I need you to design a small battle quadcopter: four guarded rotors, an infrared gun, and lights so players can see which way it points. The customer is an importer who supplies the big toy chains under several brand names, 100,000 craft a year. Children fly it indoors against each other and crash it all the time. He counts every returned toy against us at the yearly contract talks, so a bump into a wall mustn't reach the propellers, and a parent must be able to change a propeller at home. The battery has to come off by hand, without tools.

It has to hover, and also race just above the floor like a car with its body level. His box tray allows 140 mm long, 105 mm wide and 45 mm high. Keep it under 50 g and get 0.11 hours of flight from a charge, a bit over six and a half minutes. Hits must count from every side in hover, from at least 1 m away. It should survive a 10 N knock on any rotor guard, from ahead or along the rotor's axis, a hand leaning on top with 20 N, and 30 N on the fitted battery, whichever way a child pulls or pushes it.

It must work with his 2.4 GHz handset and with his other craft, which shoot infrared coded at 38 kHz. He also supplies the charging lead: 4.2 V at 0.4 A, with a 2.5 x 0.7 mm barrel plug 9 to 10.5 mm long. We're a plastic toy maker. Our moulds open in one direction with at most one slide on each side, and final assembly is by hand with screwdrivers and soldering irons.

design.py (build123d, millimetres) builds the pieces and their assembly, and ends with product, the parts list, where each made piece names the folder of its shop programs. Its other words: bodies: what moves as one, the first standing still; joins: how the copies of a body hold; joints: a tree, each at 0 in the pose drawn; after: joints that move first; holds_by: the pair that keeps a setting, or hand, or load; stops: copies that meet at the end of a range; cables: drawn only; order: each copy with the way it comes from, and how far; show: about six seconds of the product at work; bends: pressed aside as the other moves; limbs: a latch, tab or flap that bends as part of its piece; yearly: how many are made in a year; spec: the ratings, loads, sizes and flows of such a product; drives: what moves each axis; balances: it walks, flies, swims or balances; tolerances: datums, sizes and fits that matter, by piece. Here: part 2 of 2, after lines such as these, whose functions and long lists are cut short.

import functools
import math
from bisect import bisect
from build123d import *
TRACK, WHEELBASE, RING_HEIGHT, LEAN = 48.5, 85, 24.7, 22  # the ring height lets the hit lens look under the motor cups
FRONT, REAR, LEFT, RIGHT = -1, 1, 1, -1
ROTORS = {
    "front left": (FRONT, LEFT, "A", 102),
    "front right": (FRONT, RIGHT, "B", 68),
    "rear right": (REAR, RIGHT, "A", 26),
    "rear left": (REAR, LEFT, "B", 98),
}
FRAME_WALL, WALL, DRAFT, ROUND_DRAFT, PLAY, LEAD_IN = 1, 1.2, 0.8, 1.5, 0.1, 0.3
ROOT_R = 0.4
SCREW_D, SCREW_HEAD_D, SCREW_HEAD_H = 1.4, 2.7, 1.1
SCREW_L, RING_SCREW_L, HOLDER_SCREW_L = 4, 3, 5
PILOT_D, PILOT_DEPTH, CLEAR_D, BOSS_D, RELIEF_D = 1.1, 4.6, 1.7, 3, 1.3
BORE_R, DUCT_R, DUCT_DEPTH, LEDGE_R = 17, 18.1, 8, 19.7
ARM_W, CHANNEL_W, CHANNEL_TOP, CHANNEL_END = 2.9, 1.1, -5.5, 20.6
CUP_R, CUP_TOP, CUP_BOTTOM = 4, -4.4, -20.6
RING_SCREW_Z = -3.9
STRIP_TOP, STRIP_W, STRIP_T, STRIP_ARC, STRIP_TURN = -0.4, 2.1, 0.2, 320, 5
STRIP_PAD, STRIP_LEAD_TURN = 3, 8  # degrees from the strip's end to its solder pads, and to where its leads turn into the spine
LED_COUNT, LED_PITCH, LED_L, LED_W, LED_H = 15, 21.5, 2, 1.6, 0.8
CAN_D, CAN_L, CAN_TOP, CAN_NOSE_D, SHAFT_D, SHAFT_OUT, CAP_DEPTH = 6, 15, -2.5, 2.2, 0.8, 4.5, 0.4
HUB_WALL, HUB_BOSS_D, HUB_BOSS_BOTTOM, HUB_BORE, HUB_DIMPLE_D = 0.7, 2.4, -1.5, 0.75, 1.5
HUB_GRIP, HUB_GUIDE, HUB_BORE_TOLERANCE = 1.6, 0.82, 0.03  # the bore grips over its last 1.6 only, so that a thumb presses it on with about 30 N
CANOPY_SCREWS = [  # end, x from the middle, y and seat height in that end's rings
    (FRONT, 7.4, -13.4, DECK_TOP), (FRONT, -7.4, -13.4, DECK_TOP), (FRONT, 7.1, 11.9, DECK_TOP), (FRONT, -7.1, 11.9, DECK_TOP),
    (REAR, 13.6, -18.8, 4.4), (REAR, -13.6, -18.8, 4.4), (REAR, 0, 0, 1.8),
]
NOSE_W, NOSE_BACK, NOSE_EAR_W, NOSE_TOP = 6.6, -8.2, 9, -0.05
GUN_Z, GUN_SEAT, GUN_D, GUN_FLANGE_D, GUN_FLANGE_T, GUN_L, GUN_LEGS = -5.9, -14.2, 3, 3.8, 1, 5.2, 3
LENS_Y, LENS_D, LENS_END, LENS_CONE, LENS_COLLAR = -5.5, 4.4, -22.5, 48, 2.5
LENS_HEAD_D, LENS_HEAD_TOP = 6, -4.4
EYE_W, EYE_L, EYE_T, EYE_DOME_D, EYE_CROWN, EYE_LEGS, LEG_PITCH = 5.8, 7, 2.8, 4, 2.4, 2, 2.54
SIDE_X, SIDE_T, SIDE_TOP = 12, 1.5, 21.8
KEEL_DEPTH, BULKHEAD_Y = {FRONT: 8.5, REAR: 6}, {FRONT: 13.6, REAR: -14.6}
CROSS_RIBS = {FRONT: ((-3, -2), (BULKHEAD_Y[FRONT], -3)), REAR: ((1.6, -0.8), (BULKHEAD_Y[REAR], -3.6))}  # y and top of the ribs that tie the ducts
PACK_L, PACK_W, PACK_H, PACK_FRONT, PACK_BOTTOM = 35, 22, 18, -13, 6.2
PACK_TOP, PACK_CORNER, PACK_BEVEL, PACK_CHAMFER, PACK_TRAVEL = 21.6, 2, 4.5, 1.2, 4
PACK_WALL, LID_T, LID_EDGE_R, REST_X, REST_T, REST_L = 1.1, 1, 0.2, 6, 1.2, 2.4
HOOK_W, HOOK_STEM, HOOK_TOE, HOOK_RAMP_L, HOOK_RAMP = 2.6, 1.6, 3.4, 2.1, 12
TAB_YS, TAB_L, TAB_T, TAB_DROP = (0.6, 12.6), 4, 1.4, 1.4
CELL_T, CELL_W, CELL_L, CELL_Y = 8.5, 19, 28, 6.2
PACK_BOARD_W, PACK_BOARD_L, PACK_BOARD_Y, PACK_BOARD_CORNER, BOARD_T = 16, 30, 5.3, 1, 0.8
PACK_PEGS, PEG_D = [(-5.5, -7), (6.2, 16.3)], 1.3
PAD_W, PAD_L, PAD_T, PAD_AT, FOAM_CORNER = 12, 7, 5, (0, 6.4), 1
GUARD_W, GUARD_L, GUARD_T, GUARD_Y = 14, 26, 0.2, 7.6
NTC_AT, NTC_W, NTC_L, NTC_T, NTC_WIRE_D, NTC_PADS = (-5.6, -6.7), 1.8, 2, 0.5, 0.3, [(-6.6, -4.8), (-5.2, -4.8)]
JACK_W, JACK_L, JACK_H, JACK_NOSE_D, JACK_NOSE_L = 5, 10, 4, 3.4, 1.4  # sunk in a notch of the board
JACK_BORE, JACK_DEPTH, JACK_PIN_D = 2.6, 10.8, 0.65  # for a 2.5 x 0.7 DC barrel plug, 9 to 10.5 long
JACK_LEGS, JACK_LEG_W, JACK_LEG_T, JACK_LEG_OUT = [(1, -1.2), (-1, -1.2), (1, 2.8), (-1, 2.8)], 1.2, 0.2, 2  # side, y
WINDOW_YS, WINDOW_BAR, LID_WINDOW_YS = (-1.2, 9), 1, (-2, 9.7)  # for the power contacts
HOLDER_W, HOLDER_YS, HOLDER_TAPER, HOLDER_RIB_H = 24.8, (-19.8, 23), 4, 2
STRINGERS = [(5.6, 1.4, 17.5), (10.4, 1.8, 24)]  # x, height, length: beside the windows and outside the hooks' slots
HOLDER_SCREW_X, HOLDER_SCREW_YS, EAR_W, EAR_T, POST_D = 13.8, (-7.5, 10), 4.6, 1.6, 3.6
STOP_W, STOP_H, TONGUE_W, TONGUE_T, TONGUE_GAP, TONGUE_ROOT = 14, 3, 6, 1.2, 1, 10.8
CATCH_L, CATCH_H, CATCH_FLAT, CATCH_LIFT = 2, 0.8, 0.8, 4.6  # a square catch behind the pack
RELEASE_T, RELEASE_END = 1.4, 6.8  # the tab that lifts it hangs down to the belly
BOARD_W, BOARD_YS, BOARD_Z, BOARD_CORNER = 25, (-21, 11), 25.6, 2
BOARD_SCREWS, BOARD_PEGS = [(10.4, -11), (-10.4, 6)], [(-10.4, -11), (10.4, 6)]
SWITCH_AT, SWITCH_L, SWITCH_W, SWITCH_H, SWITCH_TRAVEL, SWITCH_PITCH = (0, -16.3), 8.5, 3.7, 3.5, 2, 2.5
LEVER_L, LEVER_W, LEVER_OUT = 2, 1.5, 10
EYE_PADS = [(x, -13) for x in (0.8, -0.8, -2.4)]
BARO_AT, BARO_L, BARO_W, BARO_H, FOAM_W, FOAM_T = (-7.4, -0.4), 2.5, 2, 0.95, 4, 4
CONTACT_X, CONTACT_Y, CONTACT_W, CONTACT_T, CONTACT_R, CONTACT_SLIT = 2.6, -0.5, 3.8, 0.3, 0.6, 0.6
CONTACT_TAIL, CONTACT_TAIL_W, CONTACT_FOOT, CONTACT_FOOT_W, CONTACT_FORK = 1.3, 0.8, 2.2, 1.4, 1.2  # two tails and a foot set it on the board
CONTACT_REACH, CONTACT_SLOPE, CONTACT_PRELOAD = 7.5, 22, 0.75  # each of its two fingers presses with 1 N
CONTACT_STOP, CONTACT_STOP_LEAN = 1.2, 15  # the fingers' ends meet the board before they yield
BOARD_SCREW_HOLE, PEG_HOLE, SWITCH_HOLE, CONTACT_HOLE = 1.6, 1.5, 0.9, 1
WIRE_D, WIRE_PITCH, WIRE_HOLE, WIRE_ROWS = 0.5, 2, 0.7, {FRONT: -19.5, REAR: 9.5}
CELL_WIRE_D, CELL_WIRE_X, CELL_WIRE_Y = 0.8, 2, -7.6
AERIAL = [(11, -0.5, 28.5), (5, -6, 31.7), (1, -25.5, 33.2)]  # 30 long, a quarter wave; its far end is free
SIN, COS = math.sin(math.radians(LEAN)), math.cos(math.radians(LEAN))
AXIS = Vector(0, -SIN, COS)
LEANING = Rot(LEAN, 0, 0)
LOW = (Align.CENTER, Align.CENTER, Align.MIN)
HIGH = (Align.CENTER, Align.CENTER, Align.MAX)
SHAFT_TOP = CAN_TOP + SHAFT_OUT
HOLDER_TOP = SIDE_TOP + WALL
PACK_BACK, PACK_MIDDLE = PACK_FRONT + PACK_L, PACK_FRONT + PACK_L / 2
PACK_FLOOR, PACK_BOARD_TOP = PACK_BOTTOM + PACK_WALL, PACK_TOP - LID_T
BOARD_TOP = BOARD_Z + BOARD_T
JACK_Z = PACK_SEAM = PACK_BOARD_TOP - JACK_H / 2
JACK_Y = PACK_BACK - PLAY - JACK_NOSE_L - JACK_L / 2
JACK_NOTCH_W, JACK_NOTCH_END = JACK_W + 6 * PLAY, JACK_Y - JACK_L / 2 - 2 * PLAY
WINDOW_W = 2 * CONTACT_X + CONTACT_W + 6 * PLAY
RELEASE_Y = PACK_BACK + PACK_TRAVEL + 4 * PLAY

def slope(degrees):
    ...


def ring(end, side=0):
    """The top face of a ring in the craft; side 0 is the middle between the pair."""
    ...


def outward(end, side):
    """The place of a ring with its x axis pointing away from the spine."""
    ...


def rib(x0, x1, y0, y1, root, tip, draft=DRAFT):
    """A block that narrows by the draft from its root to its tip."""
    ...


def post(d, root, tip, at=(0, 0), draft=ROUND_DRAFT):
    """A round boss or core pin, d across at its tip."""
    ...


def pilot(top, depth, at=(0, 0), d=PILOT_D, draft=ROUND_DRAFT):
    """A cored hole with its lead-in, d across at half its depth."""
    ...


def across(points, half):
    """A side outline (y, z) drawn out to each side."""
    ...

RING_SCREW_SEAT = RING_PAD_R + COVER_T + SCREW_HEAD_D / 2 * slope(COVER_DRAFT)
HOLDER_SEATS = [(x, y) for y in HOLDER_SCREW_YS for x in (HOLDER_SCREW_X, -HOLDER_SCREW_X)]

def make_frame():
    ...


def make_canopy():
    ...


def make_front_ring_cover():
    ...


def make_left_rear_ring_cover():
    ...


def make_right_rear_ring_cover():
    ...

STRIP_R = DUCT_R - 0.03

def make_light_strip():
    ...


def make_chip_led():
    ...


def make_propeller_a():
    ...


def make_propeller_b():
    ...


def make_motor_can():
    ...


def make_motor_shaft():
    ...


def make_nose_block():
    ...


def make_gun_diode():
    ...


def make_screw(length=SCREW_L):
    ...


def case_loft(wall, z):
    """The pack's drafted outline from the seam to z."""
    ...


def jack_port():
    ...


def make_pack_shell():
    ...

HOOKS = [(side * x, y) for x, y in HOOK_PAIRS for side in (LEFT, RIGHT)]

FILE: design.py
def hook_rooms():
    """What the core frees under each hook's toe, with the toe's lead-in."""
    rise = (HOOK_RAMP_L + PLAY) * slope(HOOK_RAMP)
    outline = lambda y: [(y, PACK_BOARD_TOP - 0.2), (y, HOLDER_TOP), (y - HOOK_TOE + HOOK_RAMP_L, HOLDER_TOP), (y - HOOK_TOE - PLAY, HOLDER_TOP + rise), (y - HOOK_TOE - 2 * PLAY, PACK_BOARD_TOP - 0.2)]
    return [across(outline(y), HOOK_W / 2 + PLAY).moved(Pos(x, 0, 0)) for x, y in HOOKS]


def lid_room():
    with BuildPart() as room:
        add(case_loft(PACK_WALL, PACK_BOARD_TOP))
        fillet(room.edges().group_by(Axis.Z)[-1], ROOT_R)
    return room.part


def make_pack_lid():
    inside = PACK_W / 2 - PACK_WALL
    with BuildPart() as lid:
        add(case_loft(0, PACK_TOP))
        fillet(lid.edges().group_by(Axis.Z)[-1], LID_EDGE_R)
        add(lid_room(), mode=Mode.SUBTRACT)
        for x, y in HOOKS:
            add(rib(x - HOOK_W / 2, x + HOOK_W / 2, y - HOOK_TOE, y + HOOK_STEM, PACK_TOP, PACK_BOTTOM + PACK_H))
        chamfer(lid.edges().group_by(Axis.Z)[-1].filter_by(Axis.Y), LEAD_IN)
        add(hook_rooms(), mode=Mode.SUBTRACT)
        for y in TAB_YS:  # tabs that locate the lid in the shell
            tab = [
                rib(inside - TAB_T - 0.1, inside + PACK_WALL / 2, y - TAB_L / 2, y + TAB_L / 2, PACK_BOARD_TOP, PACK_SEAM),
                rib(inside - TAB_T - 0.05, inside - PLAY, y - TAB_L / 2 + PLAY, y + TAB_L / 2 - PLAY, PACK_SEAM, PACK_SEAM - TAB_DROP, 3),
            ]
            add(tab + [half.mirror(Plane.YZ) for half in tab])
        for at in PACK_PEGS:
            add(post(PEG_D, PACK_BOARD_TOP, PACK_BOARD_TOP - 2 * BOARD_T, at))
        add(rib(-WINDOW_W / 2 - PLAY, WINDOW_W / 2 + PLAY, *LID_WINDOW_YS, PACK_TOP, PACK_BOARD_TOP, 5), mode=Mode.SUBTRACT)
        add(jack_port(), mode=Mode.SUBTRACT)
    return lid.part


def make_cell():
    with BuildPart() as cell:
        Box(CELL_W, CELL_L, CELL_T, align=LOW)
        fillet(cell.edges().filter_by(Axis.Y), 2)
    return cell.part


def make_cell_pad():
    with BuildPart() as pad:
        with BuildSketch():
            RectangleRounded(PAD_W, PAD_L, FOAM_CORNER)
        extrude(amount=PAD_T)
    return pad.part


def make_cell_guard():
    """Insulates the pouch from the board and the socket above it; over it the cell has 0.6 to swell."""
    with BuildPart() as guard:
        with BuildSketch():
            RectangleRounded(GUARD_W, GUARD_L, FOAM_CORNER)
        extrude(amount=GUARD_T)
    return guard.part


def make_pack_board():
    with BuildPart() as board:
        with BuildSketch():
            with Locations((0, PACK_BOARD_Y)):
                RectangleRounded(PACK_BOARD_W, PACK_BOARD_L, PACK_BOARD_CORNER)
            with Locations(*PACK_PEGS):
                Circle(PEG_HOLE / 2, mode=Mode.SUBTRACT)
            with Locations((0, JACK_NOTCH_END)):
                RectangleRounded(JACK_NOTCH_W, 2 * JACK_L, PACK_BOARD_CORNER / 2, align=(Align.CENTER, Align.MIN), mode=Mode.SUBTRACT)
        extrude(amount=BOARD_T)
    return board.part


def make_charging_socket():
    with BuildPart() as jack:
        Box(JACK_W, JACK_L, JACK_H)
        with Locations(*[(side * (JACK_W + JACK_LEG_OUT) / 2, y, JACK_H / 2 - BOARD_T) for side, y in JACK_LEGS]):
            Box(JACK_LEG_OUT, JACK_LEG_W, JACK_LEG_T, align=HIGH)
        with Locations(Location((0, JACK_L / 2 + JACK_NOSE_L, 0), (-90, 0, 0))):
            Cylinder(JACK_NOSE_D / 2, JACK_NOSE_L, align=HIGH)
            Cylinder(JACK_BORE / 2, JACK_DEPTH, align=HIGH, mode=Mode.SUBTRACT)
            with Locations((0, 0, -JACK_NOSE_L)):
                Cylinder(JACK_PIN_D / 2, JACK_DEPTH - JACK_NOSE_L, align=HIGH)
    return jack.part


def make_cell_thermistor():
    with BuildPart() as thermistor:
        Box(NTC_W, NTC_L, NTC_T, align=LOW)
    return thermistor.part


# ---------------------------------------------------------------- battery holder and flight board


def holder_seat(x, y):
    """Where a holder screw bears; it runs along the rotor axis, as the frame's bosses do."""
    return Plane(Vector(x, y, SIDE_TOP) + AXIS * EAR_T, (1, 0, 0), AXIS)


def peg_reliefs():
    return [post(RELIEF_D, SIDE_TOP, BOARD_Z - WALL, at) for at in BOARD_PEGS]


def make_battery_holder():
    half, narrow = HOLDER_W / 2, SIDE_X - SIDE_T / 2 - 3 * PLAY
    front, back = HOLDER_YS
    side = [(narrow, front), (narrow, -16), (half, -15), (half, back - HOLDER_TAPER), (half - HOLDER_TAPER, back)]
    tip, heel, crest = RELEASE_Y + RELEASE_T, PACK_BACK + PLAY, PACK_TOP - CATCH_H
    slot_w = HOOK_W + 4 * PLAY
    with BuildPart() as holder:
        with BuildSketch(Plane.XY.offset(SIDE_TOP)):
            Polygon(*side, *[(-x, y) for x, y in side[::-1]], align=None)
            with Locations((0, TONGUE_ROOT)):
                RectangleRounded(TONGUE_W + 2 * TONGUE_GAP, tip, ROOT_R, align=(Align.CENTER, Align.MIN), mode=Mode.SUBTRACT)
            with Locations(*[(x, y - PLAY) for x, y in HOOKS]):
                Rectangle(slot_w, HOOK_STEM + PACK_TRAVEL + PLAY, align=(Align.CENTER, Align.MIN), mode=Mode.SUBTRACT)
            with Locations((0, sum(WINDOW_YS) / 2)), GridLocations((WINDOW_W + WINDOW_BAR) / 2, 0, 2, 1):  # the bar between the windows keeps plus from minus
                RectangleRounded((WINDOW_W - WINDOW_BAR) / 2, WINDOW_YS[1] - WINDOW_YS[0], ROOT_R, mode=Mode.SUBTRACT)
            with Locations(SWITCH_AT):
                Rectangle(SWITCH_L + 4 * PLAY, SWITCH_W + 4 * PLAY, mode=Mode.SUBTRACT)
        extrude(amount=WALL)
        for x, y in HOOKS:  # the edge that each toe climbs
            add(Pos(x, y - PLAY, HOLDER_TOP) * across([(0, 0), (-2 * LEAD_IN, 0), (0, -LEAD_IN)], slot_w / 2), mode=Mode.SUBTRACT)
        with BuildSketch(Plane.YZ):  # the tongue with its catch and the release tab
            top = SIDE_TOP + TONGUE_T
            Polygon((TONGUE_ROOT, top), (TONGUE_ROOT, SIDE_TOP), (heel, SIDE_TOP), (heel, crest), (heel + CATCH_FLAT, crest), (heel + CATCH_L, SIDE_TOP), (tip, SIDE_TOP), (tip, top), align=None)
        extrude(amount=TONGUE_W / 2, both=True)
        add(rib(-TONGUE_W / 2, TONGUE_W / 2, RELEASE_Y, tip, SIDE_TOP, RELEASE_END))
        add(rib(-STOP_W / 2, STOP_W / 2, PACK_FRONT - WALL - PLAY, PACK_FRONT, SIDE_TOP, SIDE_TOP - STOP_H))
        for x, height, length in STRINGERS:
            add([rib(side * x - WALL / 2, side * x + WALL / 2, HOLDER_SCREW_YS[0], HOLDER_SCREW_YS[0] + length, HOLDER_TOP, HOLDER_TOP + height) for side in (LEFT, RIGHT)])
        for x, y in HOLDER_SEATS:
            add(post(EAR_W, SIDE_TOP, SIDE_TOP + 3, (x, y - EAR_T * SIN / 2)).split(holder_seat(x, y), Keep.BOTTOM))
        for y in HOLDER_SCREW_YS:  # ribs from ear to ear carry the hooks' pull
            add(rib(PLAY - SIDE_X, SIDE_X - PLAY, y - WALL / 2, y + WALL / 2, HOLDER_TOP, HOLDER_TOP + HOLDER_RIB_H))
        for at in BOARD_SCREWS + BOARD_PEGS:
            add(post(POST_D, HOLDER_TOP, BOARD_Z, at))
        for at in BOARD_PEGS:
            add(post(PEG_D, BOARD_Z, BOARD_TOP + 0.4, at))
        add(peg_reliefs(), mode=Mode.SUBTRACT)
        for at in BOARD_SCREWS:
            add(pilot(BOARD_Z, BOARD_Z - SIDE_TOP, at), mode=Mode.SUBTRACT)
        with BuildSketch(Plane.XY.offset(SIDE_TOP)), Locations(*[(x, y - EAR_T * SIN / 2) for x, y in HOLDER_SEATS]):
            SlotOverall(CLEAR_D + 0.4, CLEAR_D - 0.1, 90)
        extrude(amount=3, mode=Mode.SUBTRACT)
    return holder.part


def wire_pad(end, side, k):
    """The k-th solder hole from the middle of a row: gun (front only), lights + and -, motor + and -."""
    return side * (k + 0.5 - (end == REAR)) * WIRE_PITCH, WIRE_ROWS[end]


WIRE_PADS = [(end, side, k) for end in (FRONT, REAR) for side in (LEFT, RIGHT) for k in range(end == REAR, 5)]
CONTACT_TAILS = {side: [(side * (CONTACT_X + k * (CONTACT_W - CONTACT_TAIL_W) / 2), CONTACT_Y) for k in (-1, 1)] for side in (LEFT, RIGHT)}
SWITCH_PINS = [(SWITCH_AT[0] + k * SWITCH_PITCH, SWITCH_AT[1]) for k in (-1, 0, 1)]


def make_flight_board():
    with BuildPart() as board:
        with BuildSketch():
            with Locations((0, sum(BOARD_YS) / 2)):
                RectangleRounded(BOARD_W, BOARD_YS[1] - BOARD_YS[0], BOARD_CORNER)
            for d, places in (
                (BOARD_SCREW_HOLE, BOARD_SCREWS),
                (PEG_HOLE, BOARD_PEGS),
                (WIRE_HOLE, [wire_pad(*pad) for pad in WIRE_PADS] + EYE_PADS + [AERIAL[0][:2]]),
                (SWITCH_HOLE, SWITCH_PINS),
                (CONTACT_HOLE, CONTACT_TAILS[LEFT] + CONTACT_TAILS[RIGHT]),
            ):
                with Locations(*places):
                    Circle(d / 2, mode=Mode.SUBTRACT)
        extrude(amount=BOARD_T)
    return board.part


def contact_line():
    """Corners (y, z) of a power contact's middle line, from the tails' ends round the knee to the stop; z = 0 is the board's underside."""
    middle_r = CONTACT_R + CONTACT_T / 2
    low = PACK_BOARD_TOP - CONTACT_PRELOAD - BOARD_Z + CONTACT_T / 2
    half_bend = (CONTACT_SLOPE + 90 + CONTACT_STOP_LEAN) / 2
    reach, bearing = middle_r / math.cos(math.radians(half_bend)), math.radians(half_bend - CONTACT_SLOPE)
    y, z = CONTACT_REACH + reach * math.sin(bearing), low + middle_r - reach * math.cos(bearing)
    return [(0, CONTACT_TAIL), (0, z + y * slope(CONTACT_SLOPE)), (y, z), (y + (CONTACT_STOP + z) * slope(CONTACT_STOP_LEAN), -CONTACT_STOP)]


def make_power_contact():
    """A forked leaf on two tails; between them a foot lies on the board and takes the spring's moment."""
    foot = [(0, -CONTACT_FORK), (0, -CONTACT_T / 2), (CONTACT_FOOT, -CONTACT_T / 2)]
    with BuildPart() as contact:
        with BuildSketch(Plane.YZ):
            with BuildLine():
                FilletPolyline(*contact_line(), radius=CONTACT_R + CONTACT_T / 2)
            trace(line_width=CONTACT_T)
        extrude(amount=CONTACT_W / 2, both=True)
        with Locations((0, 0, -CONTACT_FORK)):
            Box(CONTACT_W - 2 * CONTACT_TAIL_W, 1, 2 * (CONTACT_FORK + CONTACT_TAIL), align=LOW, mode=Mode.SUBTRACT)
        with Locations((0, CONTACT_FORK, 0)):
            Box(CONTACT_SLIT, 2 * CONTACT_REACH, 2 * CONTACT_REACH, align=(Align.CENTER, Align.MIN, Align.MAX), mode=Mode.SUBTRACT)
        with BuildSketch(Plane.YZ):
            with BuildLine():
                FilletPolyline(*foot, radius=CONTACT_R + CONTACT_T / 2)
            trace(line_width=CONTACT_T)
        extrude(amount=CONTACT_FOOT_W / 2, both=True)
    return contact.part


def make_switch_body():
    with BuildPart() as body:
        Box(SWITCH_L, SWITCH_W, SWITCH_H, align=LOW)
        with Locations((0, 0, SWITCH_H)):
            Box(LEVER_L + SWITCH_TRAVEL, LEVER_W + 0.2, 2, mode=Mode.SUBTRACT)
        with GridLocations(SWITCH_PITCH, 0, 3, 1):
            Box(0.6, 0.4, 2 * BOARD_T, align=HIGH)
    return body.part


def make_switch_lever():
    with BuildPart() as lever:
        with Locations((-SWITCH_TRAVEL / 2, 0, SWITCH_H - 0.95)):
            Box(LEVER_L, LEVER_W, LEVER_OUT + 0.95, align=LOW)
    return lever.part


def make_hit_receiver():
    """It looks down; the origin is the middle of its dome, on its face."""
    with BuildPart() as eye:
        Sphere(EYE_DOME_D / 2)
        with Locations((0, EYE_CROWN, 0)):
            Box(EYE_W, EYE_L, EYE_T, align=(Align.CENTER, Align.MAX, Align.MIN))
        with Locations((0, EYE_CROWN - EYE_L, EYE_T / 2)), GridLocations(LEG_PITCH, 0, 3, 1):
            Box(0.5, EYE_LEGS, 0.4, align=(Align.CENTER, Align.MAX, Align.CENTER))
    return eye.part


def lens_cup():
    """The seat of the receiver's dome."""
    return Pos(0, 0, LENS_HEAD_TOP) * Solid.make_sphere(EYE_DOME_D / 2 + PLAY / 2)


def make_hit_lens():
    """A light pipe that ends 1 above the floor. The cone sunk in its end mirrors shots from every side straight up to the receiver, past the glued collar: from 15 degrees above the level to 30 below."""
    floor = FRAME_WALL - DUCT_DEPTH
    radius = lambda z: LENS_D / 2 + (z - floor + (FRAME_WALL + LENS_COLLAR) / 2) * slope(DRAFT)
    mouth, head = radius(LENS_END) - LEAD_IN, LENS_HEAD_D / 2
    with BuildPart() as lens:
        with BuildSketch(Plane.XZ):
            Polygon((0, LENS_HEAD_TOP), (0, LENS_END + mouth / slope(LENS_CONE)), (mouth, LENS_END), (radius(LENS_END), LENS_END), (radius(floor), floor), (head - PLAY, floor), (head, LENS_HEAD_TOP), align=None)
        revolve(axis=Axis.Z)
        add(lens_cup(), mode=Mode.SUBTRACT)
    return lens.part


def make_barometer():
    with BuildPart() as chip:
        Box(BARO_W, BARO_L, BARO_H, align=LOW)
        with Locations((0, BARO_L / 4, BARO_H)):
            Hole(0.15, BARO_H / 2)
    return chip.part


def make_barometer_foam():
    with BuildPart() as foam:
        with BuildSketch():
            RectangleRounded(FOAM_W, FOAM_W, FOAM_CORNER)
        extrude(amount=FOAM_T)
    return foam.part


# ---------------------------------------------------------------- leads


def lead(corners, finish, d=WIRE_D, on="craft"):
    """A wire laid through corners, each bent to a little over three diameters."""
    corners = [Vector(p) for p in corners]
    ways = [(b - a).normalized() for a, b in zip(corners, corners[1:])]
    points = [(corners[0], ways[0])]
    for p, before, after in zip(corners[1:], ways, ways[1:]):
        reach = 3.2 * d * slope(before.get_angle(after) / 2)
        points += [(p - before * reach, before), (p + after * reach, after)]
    points.append((corners[-1], ways[-1]))
    return {"d": d, "finish": f"{finish} pvc", "through": [[on, [round(v, 2) for v in p], [round(v, 3) for v in way]] for p, way in points]}


LANES, LEAD_Z, LOOP_Z = (0.4, 1.3, 2, 2.9, 3.6), CHANNEL_TOP - WIRE_D / 2 - 0.05, BOARD_TOP + 1.9
OVER_RIB = CROSS_RIBS[FRONT][1][1] + 2 * WIRE_D


def in_spine(end, side, x, y, z):
    return ring(end).from_local_coords((side * x, y, z))


def rise(end, x):
    """Where a lead leaves its spine: over the front bulkhead, or clear of the catch's tongue."""
    return in_spine(FRONT, LEFT, x, BULKHEAD_Y[FRONT] - 1, OVER_RIB) if end == FRONT else (x, RELEASE_Y + RELEASE_T + 2, HOLDER_TOP + 2)


def to_board(end, side, k):
    """Along the spine in a lane of its own, over the board's edge and into its solder hole."""
    x, y = wire_pad(end, side, k)
    return [rise(end, side * LANES[k]), (x, y + end * 3.4, LOOP_Z), (x, y, LOOP_Z), (x, y, BOARD_TOP)]


def motor_lead(end, side, k, finish):
    y, up, loop = end * (3.5 - k) * 0.54, TRACK / 2 - CAN_D / 2 - WIRE_D, CUP_BOTTOM + FRAME_WALL + WIRE_D * 0.7
    lane = LANES[k] + (0.8 if end == REAR else -0.2)  # the rear ones go round the hit lens
    way = [(TRACK / 2 + 1, 2 * y, CAN_TOP - CAN_L + CAP_DEPTH), (TRACK / 2 + 1, 2 * y, loop), (up, y, loop), (up, y, LEAD_Z), (lane, y, LEAD_Z)]
    way += [(lane, LENS_Y, LEAD_Z)] * (end == REAR)
    return lead([*(in_spine(end, side, *p) for p in way), *to_board(end, side, k)], finish)


def light_lead(end, side, k, finish):
    """From its pad beyond the strip's last LED into its lane."""
    pad, turn = (math.radians(STRIP_TURN - end * (STRIP_ARC / 2 - back)) for back in (STRIP_PAD, STRIP_LEAD_TURN))
    z = STRIP_TOP - STRIP_W * (1.3 - k / 2)
    at = lambda angle, r: in_spine(end, side, TRACK / 2 + r * math.cos(angle), r * math.sin(angle), z)
    return lead([at(pad, STRIP_R + STRIP_T), at(turn, (LANES[k] - TRACK / 2) / math.cos(turn)), *to_board(end, side, k)], finish)


def gun_lead(side, finish):
    rib_y, rib_top = CROSS_RIBS[FRONT][0]
    way = [(LEG_PITCH / 2, GUN_SEAT + GUN_FLANGE_T + GUN_LEGS, GUN_Z), (LEG_PITCH / 2, NOSE_BACK + 1.5, GUN_Z), (LANES[0], rib_y - 1.5, rib_top + 1)]
    return lead([*(in_spine(FRONT, side, *p) for p in way), *to_board(FRONT, side, 0)], finish)


def receiver_lead(k, finish):
    """From the k-th leg of the hit receiver, between the other leads and over the board to its hole."""
    x, lane, z, over = (1 - k) * LEG_PITCH, (1 - k) * 0.6, LENS_HEAD_TOP + EYE_T / 2, LOOP_Z + 1.6
    tip = LENS_Y + EYE_CROWN - EYE_L - EYE_LEGS
    legs = [in_spine(REAR, LEFT, x, y, z) for y in (tip + EYE_LEGS / 2, tip - EYE_LEGS / 2)]
    return lead([*legs, rise(REAR, lane), (lane, WIRE_ROWS[REAR], over), (*EYE_PADS[k], over), (*EYE_PADS[k], BOARD_TOP)], finish)


def cell_lead(side, finish):
    """From the cell's end, folded back onto its land under the board."""
    x, cell_end, high = side * CELL_WIRE_X, CELL_Y - CELL_L / 2, PACK_BOARD_TOP - BOARD_T - CELL_WIRE_D / 2
    fold, low = PACK_FRONT + PACK_WALL + CELL_WIRE_D, high - 7 * CELL_WIRE_D
    return lead([(x, cell_end, low), (x, fold, low), (x, fold, high), (x, CELL_WIRE_Y, high)], finish, CELL_WIRE_D, "pack")


def thermistor_lead(k):
    x, z = NTC_AT[0] + (k - 0.5) * NTC_W / 2, PACK_FLOOR + CELL_T + NTC_T
    return lead([(x, NTC_AT[1], z), (*NTC_PADS[k], PACK_BOARD_TOP - BOARD_T)], "yellow", NTC_WIRE_D, "pack")

CORNERS = [rotor[:2] for rotor in ROTORS.values()]
ON_BOARD, UNDER_BOARD = Pos(0, 0, BOARD_TOP), Pos(0, 0, BOARD_Z)

if __name__ == "__main__":
    screw, can, shaft, strip, led = make_screw(), make_motor_can(), make_motor_shaft(), make_light_strip(), make_chip_led()
    front_cover, propeller_a, propeller_b, contact = make_front_ring_cover(), make_propeller_a(), make_propeller_b(), make_power_contact()
    short_screw, long_screw = make_screw(RING_SCREW_L), make_screw(HOLDER_SCREW_L)
    lights = lambda end, side: outward(end, side) * Rot(0, 0, side * STRIP_TURN)
    fan = [Rot(0, 0, (k - LED_COUNT // 2) * LED_PITCH) for k in range(LED_COUNT)]
    hubs = lambda kind: [ring(end, side).location * Rot(0, 0, angle) for end, side, letter, angle in ROTORS.values() if letter == kind]
    switch = UNDER_BOARD * Pos(*SWITCH_AT) * Rot(180, 0, 0)
    assembly = Compound(children=[
        LEANING * make_frame(),  # Frame-1
        make_canopy(),  # Canopy-1
        *[outward(FRONT, side) * front_cover for side in (LEFT, RIGHT)],  # Front ring cover
        outward(REAR, LEFT) * make_left_rear_ring_cover(),  # Left rear ring cover-1
        outward(REAR, RIGHT) * make_right_rear_ring_cover(),  # Right rear ring cover-1
        *[lights(*corner) * strip for corner in CORNERS],  # Light strip
        *[lights(*corner) * turn * led for corner in CORNERS[:2] for turn in fan],  # Pink LED
        *[lights(*corner) * turn * led for corner in CORNERS[2:] for turn in fan],  # Blue LED
        *[outward(*corner) * Pos(0, 0, CAN_TOP) * can for corner in CORNERS],  # Motor can
        *[outward(*corner) * Pos(0, 0, CAN_TOP) * shaft for corner in CORNERS],  # Motor shaft
        *[place * propeller_a for place in hubs("A")],  # Propeller A
        *[place * propeller_b for place in hubs("B")],  # Propeller B
        ring(FRONT).location * make_nose_block(),  # Nose block-1
        ring(FRONT).location * Pos(0, GUN_SEAT + GUN_FLANGE_T, GUN_Z) * Rot(90, 0, 0) * make_gun_diode(),  # Gun diode-1
        make_battery_holder(),  # Battery holder-1
        UNDER_BOARD * make_flight_board(),  # Flight board-1
        *[UNDER_BOARD * Pos(side * CONTACT_X, CONTACT_Y) * contact for side in (LEFT, RIGHT)],  # Power contact
        switch * make_switch_body(),  # Switch body-1
        switch * make_switch_lever(),  # Switch lever-1
        ring(REAR).location * Pos(0, LENS_Y) * make_hit_lens(),  # Hit lens-1
        ring(REAR).location * Pos(0, LENS_Y, LENS_HEAD_TOP) * make_hit_receiver(),  # Hit receiver-1
        ON_BOARD * Pos(*BARO_AT) * make_barometer(),  # Barometer-1
        ON_BOARD * Pos(*BARO_AT) * make_barometer_foam(),  # Barometer foam-1
        make_pack_shell(),  # Pack shell-1
        make_pack_lid(),  # Pack lid-1
        Pos(0, CELL_Y, PACK_FLOOR) * make_cell(),  # Cell-1
        Pos(*PAD_AT, PACK_BOARD_TOP - BOARD_T - PAD_T) * make_cell_pad(),  # Cell pad-1
        Pos(0, GUARD_Y, PACK_FLOOR + CELL_T) * make_cell_guard(),  # Cell guard-1
        Pos(0, 0, PACK_BOARD_TOP - BOARD_T) * make_pack_board(),  # Pack board-1
        Pos(0, JACK_Y, JACK_Z) * make_charging_socket(),  # Charging socket-1
        Pos(*NTC_AT, PACK_FLOOR + CELL_T) * make_cell_thermistor(),  # Cell thermistor-1
        *[ring(end).location * Pos(x, y, seat) * screw for end, x, y, seat in CANOPY_SCREWS],  # Canopy screw
        *[outward(*corner) * Location((RING_SCREW_SEAT, 0, RING_SCREW_Z), (0, 90, 0)) * short_screw for corner in CORNERS],  # Ring screw
        *[holder_seat(*at).location * long_screw for at in HOLDER_SEATS],  # Holder screw
        *[ON_BOARD * Pos(*at) * screw for at in BOARD_SCREWS],  # Board screw
    ])


def copies(name, count, first=1):
    return [f"{name}-{k}" for k in range(first, first + count)]


def made(folder, material, finish, **more):
    return {"folder": folder, "material": material, "finish": finish, **more}


def bought(name, material, finish, grams):
    return {"bought": name, "material": material, "finish": finish, "grams": grams}


UP, DOWN, ALONG_AXIS, AFT = [0, 0, 1], [0, 0, -1], list(AXIS), [0, COS, SIN]
MOTOR = "coreless motor 6 x 15, shaft 0.8, 3.7 V, 65000 rpm free, 1.8 A under its propeller"
LIGHTS = "flexible LED strip 2.1 x 101, 15 chip LEDs, 3.7 V, 60 mA, adhesive back"
SWITCH = "miniature slider SS12D00G10, 1 changeover, 0.5 A, short pins"
TAPPING = f"TAPPING {SCREW_D}x{SCREW_L}"
PROPELLERS = ["Propeller A-1", "Propeller B-1", "Propeller A-2", "Propeller B-2"]
COVERS = ["Front ring cover-1", "Front ring cover-2", "Right rear ring cover-1", "Left rear ring cover-1"]
STRIP_LEDS = [copies(colour, LED_COUNT, first) for colour in ("Pink LED", "Blue LED") for first in (1, LED_COUNT + 1)]
PACK = ["Pack shell-1", "Pack lid-1", "Cell-1", "Cell pad-1", "Cell guard-1", "Pack board-1", "Charging socket-1", "Cell thermistor-1"]
LEAD_COLOURS = {"A": ("red", "blue"), "B": ("white", "black")}
SPIN = lambda turns: {name: 360 * turns * (1 if rotor[2] == "B" else -1) for name, rotor in ROTORS.items()}

product = {
    "name": "Ducted infrared battle quadcopter",
    "yearly": 100000,
    "pieces": {
        "Frame": made("frame", "ABS", "black plastic"),
        "Canopy": made("canopy", "PVC", "#26262c plastic"),
        "Front ring cover": made("front_ring_cover", "PVC", "clear"),
        "Left rear ring cover": made("left_rear_ring_cover", "PVC", "clear"),
        "Right rear ring cover": made("right_rear_ring_cover", "PVC", "clear"),
        "Propeller A": made("propeller_a", "PA6", "#f5a0be plastic"),
        "Propeller B": made("propeller_b", "PA6", "#f5a0be plastic"),
        "Nose block": made("nose_block", "ABS", "black plastic"),
        "Hit lens": made("hit_lens", "PC", "clear"),
        "Battery holder": made("battery_holder", "ABS", "black plastic"),
        "Flight board": made("flight_board", "FR4", "green"),
        "Power contact": made("power_contact", "phosphor bronze", "gold", flexible=True),
        "Barometer foam": made("barometer_foam", "foam", "black foam"),
        "Pack shell": made("pack_shell", "ABS", "black plastic"),
        "Pack lid": made("pack_lid", "ABS", "black plastic"),
        "Pack board": made("pack_board", "FR4", "green"),
        "Cell pad": made("cell_pad", "foam", "black foam"),
        "Cell guard": made("cell_guard", "card", "#4a7a6a card"),
        "Motor can": bought(MOTOR, "steel, nickel plated", "nickel", 1.6),
        "Motor shaft": bought(MOTOR, "stainless steel", "steel", 0.09),
        "Light strip": bought(LIGHTS, "polyimide and copper", "black plastic", 0.1),
        "Pink LED": bought(LIGHTS, "epoxy", "#e8a058 plastic", 0.005),
        "Blue LED": bought(LIGHTS, "epoxy", "#d8dce0 plastic", 0.005),
        "Gun diode": bought("infrared LED T-1, 3 mm, 940 nm, 1.3 V, 100 mA", "epoxy", "#30303a plastic", 0.1),
        "Switch body": bought(SWITCH, "zinc steel", "zinc steel", 0.24),
        "Switch lever": bought(SWITCH, "pom", "black plastic", 0.05),
        "Hit receiver": bought("infrared receiver module TSOP38238, 38 kHz, 3 V, legs cropped", "epoxy", "black plastic", 0.25),
        "Barometer": bought("pressure sensor BMP280, 3 V", "steel", "steel", 0.01),
        "Cell": bought("lithium polymer pouch cell 851928, 3.7 V, 430 mAh, 25C, leads", "foil pouch, lithium polymer", "silver foil", 9.2),
        "Charging socket": bought("DC barrel socket 2.5 x 0.7, 2 poles, mid-mount, 1 A", "PA6", "black plastic", 0.3),
        "Cell thermistor": bought("film thermistor, NTC 100k, with leads", "polyimide", "#c8902a plastic", 0.02),
        "Canopy screw": {"bought": TAPPING, "finish": "blackened steel"},
        "Ring screw": {"bought": f"TAPPING {SCREW_D}x{RING_SCREW_L}", "finish": "nickel"},
        "Holder screw": {"bought": f"TAPPING {SCREW_D}x{HOLDER_SCREW_L}", "finish": "blackened steel"},
        "Board screw": {"bought": TAPPING, "finish": "blackened steel"},
    },
    "bodies": {
        "craft": ["Frame-1"],
        **{f"{name} rotor": [f"Motor shaft-{k + 1}", PROPELLERS[k]] for k, name in enumerate(ROTORS)},
        "lever": ["Switch lever-1"],
        "pack": PACK,
    },
    "joins": [
        *[[f"Motor can-{k}", "Frame-1", "press"] for k in range(1, 5)],
        *[[f"Motor shaft-{k + 1}", PROPELLERS[k], "press"] for k in range(4)],
        *[[f"Light strip-{k}", "Frame-1", "glue"] for k in range(1, 5)],
        *[[led, f"Light strip-{k + 1}", "solder"] for k in range(4) for led in STRIP_LEDS[k]],
        ["Gun diode-1", "Nose block-1", "glue"],
        *[[part, "Flight board-1", "solder"] for part in ("Power contact-1", "Power contact-2", "Switch body-1", "Barometer-1")],
        *[["Hit lens-1", part, "glue"] for part in ("Frame-1", "Hit receiver-1")],  # clear acrylic glue, in the collar and on the receiver's dome
        ["Barometer foam-1", "Flight board-1", "glue"],  # by its rim only, so that the sensor's vent stays open
        ["Charging socket-1", "Pack board-1", "solder"],
        *[["Cell pad-1", part, "glue"] for part in ("Pack board-1", "Cell guard-1")],  # foam tape, squeezed by a quarter: it bears the board against the power contacts
        ["Cell-1", "Pack shell-1", "glue"],
        *[[part, "Cell-1", "glue"] for part in ("Cell guard-1", "Cell thermistor-1")],
        ["Pack lid-1", "Pack shell-1", "weld"],  # ultrasonic; the rims are drawn flat, without the ridge that melts
    ],
    "joints": [
        *[{"name": name, "type": "hinge", "on": "craft", "moves": f"{name} rotor", "at": list(ring(end, side).origin), "axis": ALONG_AXIS} for name, (end, side, *_) in ROTORS.items()],
        {"name": "power switch", "type": "slide", "on": "craft", "moves": "lever", "at": [*SWITCH_AT, BOARD_Z - SWITCH_H], "axis": [1, 0, 0], "range": [0, SWITCH_TRAVEL], "holds_by": ["Switch lever-1", "Switch body-1"]},
        {"name": "pack bayonet", "type": "slide", "on": "craft", "moves": "pack", "at": [0, PACK_MIDDLE, PACK_TOP], "axis": [0, 1, 0], "range": [0, PACK_TRAVEL], "holds_by": ["Battery holder-1", "Pack lid-1"],
         "after": {"catch": CATCH_LIFT}},  # at the rear stop the pack comes out downward
    ],
    "limbs": [{"name": "catch", "of": "Battery holder-1", "box": [[-TONGUE_W / 2 - 0.3, TONGUE_ROOT, RELEASE_END - 0.5], [TONGUE_W / 2 + 0.3, RELEASE_Y + RELEASE_T + 0.5, HOLDER_TOP + 0.5]],
               "at": [0, TONGUE_ROOT, SIDE_TOP + TONGUE_T / 2], "axis": [1, 0, 0], "range": [0, CATCH_LIFT]}],
    "bends": [[contact, "Pack board-1"] for contact in copies("Power contact", 2)],
    "stops": [
        {"joint": "pack bayonet", "at": 0, "between": ["Pack lid-1", "Battery holder-1"]},
        {"joint": "pack bayonet", "at": PACK_TRAVEL, "between": ["Pack lid-1", "Battery holder-1"]},
    ],
    # Hover takes 11 g and 0.56 mN m a rotor; full throttle gives about 17 g at 40,000 rpm. The speed is the motor's at its rated torque.
    "drives": [{"joint": name, "by": [f"Motor can-{k + 1}", f"Motor shaft-{k + 1}"], "rated": 0.0006, "peak": 0.0009, "speed": 50000 * 6, "brake": False} for k, name in enumerate(ROTORS)],
    "balances": True,
    "tolerances": {name: {"features": [{"at": [HUB_BORE / 2, 0, SHAFT_TOP - HUB_GRIP / 2], "size": [-HUB_BORE_TOLERANCE, HUB_BORE_TOLERANCE]}]} for name in ("Propeller A", "Propeller B")},
    # VBAT: the cell, 3.7 V, 3.8 A in flight and 7.5 A at most, through the pack board's protection and the two power contacts.
    # Charging: 4.2 V, 0.4 A at the pack's socket, from the charger in the USB lead, which is left out. The pack's protector reads the thermistor on the cell: no charge over 45 C.
    # +3V0: regulator U5, 50 mA, behind the power switch; controller U1, radio U2 (aerial), gyro U3 and barometer U4 on the board; hit receiver U6 in the tail, on three leads.
    # Motors: VBAT, 1.8 A each, switched low by Q1 to Q4 with flyback diodes; a pair of leads each. No brakes and no encoders.
    # Jam: a blocked motor draws 4.7 A; U1 reads the shunt R14, and stops all four when the current stays a quarter over what their duties ask for 0.2 s.
    # Lights: VBAT, 120 mA an end, Q5 in front and Q6 behind; a pair of leads a strip. Gun: VBAT, 35 mA pulses, Q7; one pair.
    # Stop: by radio; with the power switch off, the gate resistors hold every transistor open.
    "cables": [
        *[motor_lead(end, side, k, colour) for end, side, letter, _ in ROTORS.values() for k, colour in zip((3, 4), LEAD_COLOURS[letter])],
        *[light_lead(*corner, k, colour) for corner in CORNERS for k, colour in ((1, "red"), (2, "black"))],
        gun_lead(RIGHT, "red"),
        gun_lead(LEFT, "black"),
        *[receiver_lead(k, colour) for k, colour in enumerate(("yellow", "black", "red"))],
        lead([(*AERIAL[0][:2], BOARD_TOP), *AERIAL], "grey"),
        cell_lead(LEFT, "red"),
        cell_lead(RIGHT, "black"),
        *[thermistor_lead(k) for k in range(2)],
    ],
    "order": [
        {"put": ["Frame-1"]},
        *[{"put": [f"Motor can-{k}", f"Motor shaft-{k}"], "from": ALONG_AXIS, "travel": 25} for k in range(1, 5)],
        *[{"put": [f"Light strip-{k + 1}", *STRIP_LEDS[k]], "from": ALONG_AXIS, "travel": 10} for k in range(4)],  # each is bought flat and wrapped round its duct
        {"group": "gun", "steps": [{"put": ["Nose block-1"]}, {"put": ["Gun diode-1"], "from": AFT, "travel": 12}]},
        {"put": ["@gun"], "from": ALONG_AXIS, "travel": 15},
        {"put": ["Hit lens-1"], "from": ALONG_AXIS, "travel": 25},
        {"put": ["Hit receiver-1"], "from": ALONG_AXIS, "travel": 12},
        {"put": ["Battery holder-1"], "from": UP, "travel": 25},
        {"put": copies("Holder screw", 4), "from": ALONG_AXIS, "travel": 10},
        {"group": "board", "steps": [
            {"put": ["Flight board-1"]},
            {"put": ["Barometer-1"], "from": UP, "travel": 5},
            {"put": ["Power contact-1", "Power contact-2"], "from": DOWN, "travel": 5},
            {"put": ["Switch body-1", "Switch lever-1"], "from": DOWN, "travel": 5},
            {"put": ["Barometer foam-1"], "from": UP, "travel": 5},
        ]},
        {"put": ["@board"], "from": UP, "travel": 20},
        {"put": copies("Board screw", 2), "from": UP, "travel": 10},
        {"put": COVERS, "from": ALONG_AXIS, "travel": 15},
        *[{"put": [f"Ring screw-{k + 1}"], "from": [side, 0, 0], "travel": 8} for k, (_, side) in enumerate(CORNERS)],
        {"put": ["Canopy-1"], "from": ALONG_AXIS, "travel": 30},
        {"put": copies("Canopy screw", len(CANOPY_SCREWS)), "from": ALONG_AXIS, "travel": 12},
        {"put": PROPELLERS, "from": ALONG_AXIS, "travel": 12},
        {"group": "pack", "steps": [
            {"put": ["Pack board-1"]},
            {"put": ["Charging socket-1", "Cell pad-1"], "from": DOWN, "travel": 8},
            {"group": "cell", "steps": [{"put": ["Cell-1"]}, *[{"put": [part], "from": UP, "travel": 8} for part in ("Cell guard-1", "Cell thermistor-1")]]},
            {"put": ["@cell"], "from": DOWN, "travel": 15},  # its leads are soldered flat to lands on the board's underside, and fold as it goes in
            {"put": ["Pack lid-1"], "from": UP, "travel": 8},
            {"put": ["Pack shell-1"], "from": DOWN, "travel": 15},
        ]},
        {"put": ["@pack"], "path": [[0, PACK_TRAVEL - 0.2, 0], [0, 0, -25]]},
    ],
    "show": [
        {"move": {"power switch": SWITCH_TRAVEL}, "seconds": 0.5},
        {"light": True, "seconds": 0.5},
        {"move": SPIN(2), "seconds": 1.5},
        {"move": SPIN(12), "seconds": 3.5, "steady": True},
    ],
    "spec": {
        "size": [92, 127, 42], "grams": 45, "volts": 3.7, "watts": 14, "run_hours": 0.11,
        "loads": [  # a knock on a front ring from ahead, and on each end's ring along its axis; a hand that leans on the canopy, pulls on the hooked pack, or pushes it to its stops
            {"on": "Frame-1", "newtons": 10, "way": AFT, "at": list(ring(FRONT, LEFT).from_local_coords((0, -LEDGE_R, -DUCT_DEPTH)))},
            *[{"on": "Frame-1", "newtons": 10, "way": ALONG_AXIS, "at": list(ring(end, LEFT).from_local_coords((LEDGE_R, 0, -DUCT_DEPTH)))} for end in (FRONT, REAR)],
            {"on": "Canopy-1", "newtons": 20, "way": DOWN},
            {"on": "Pack shell-1", "newtons": 30, "way": DOWN},
            {"joint": "pack bayonet", "newtons": 30},
        ],
    },
}
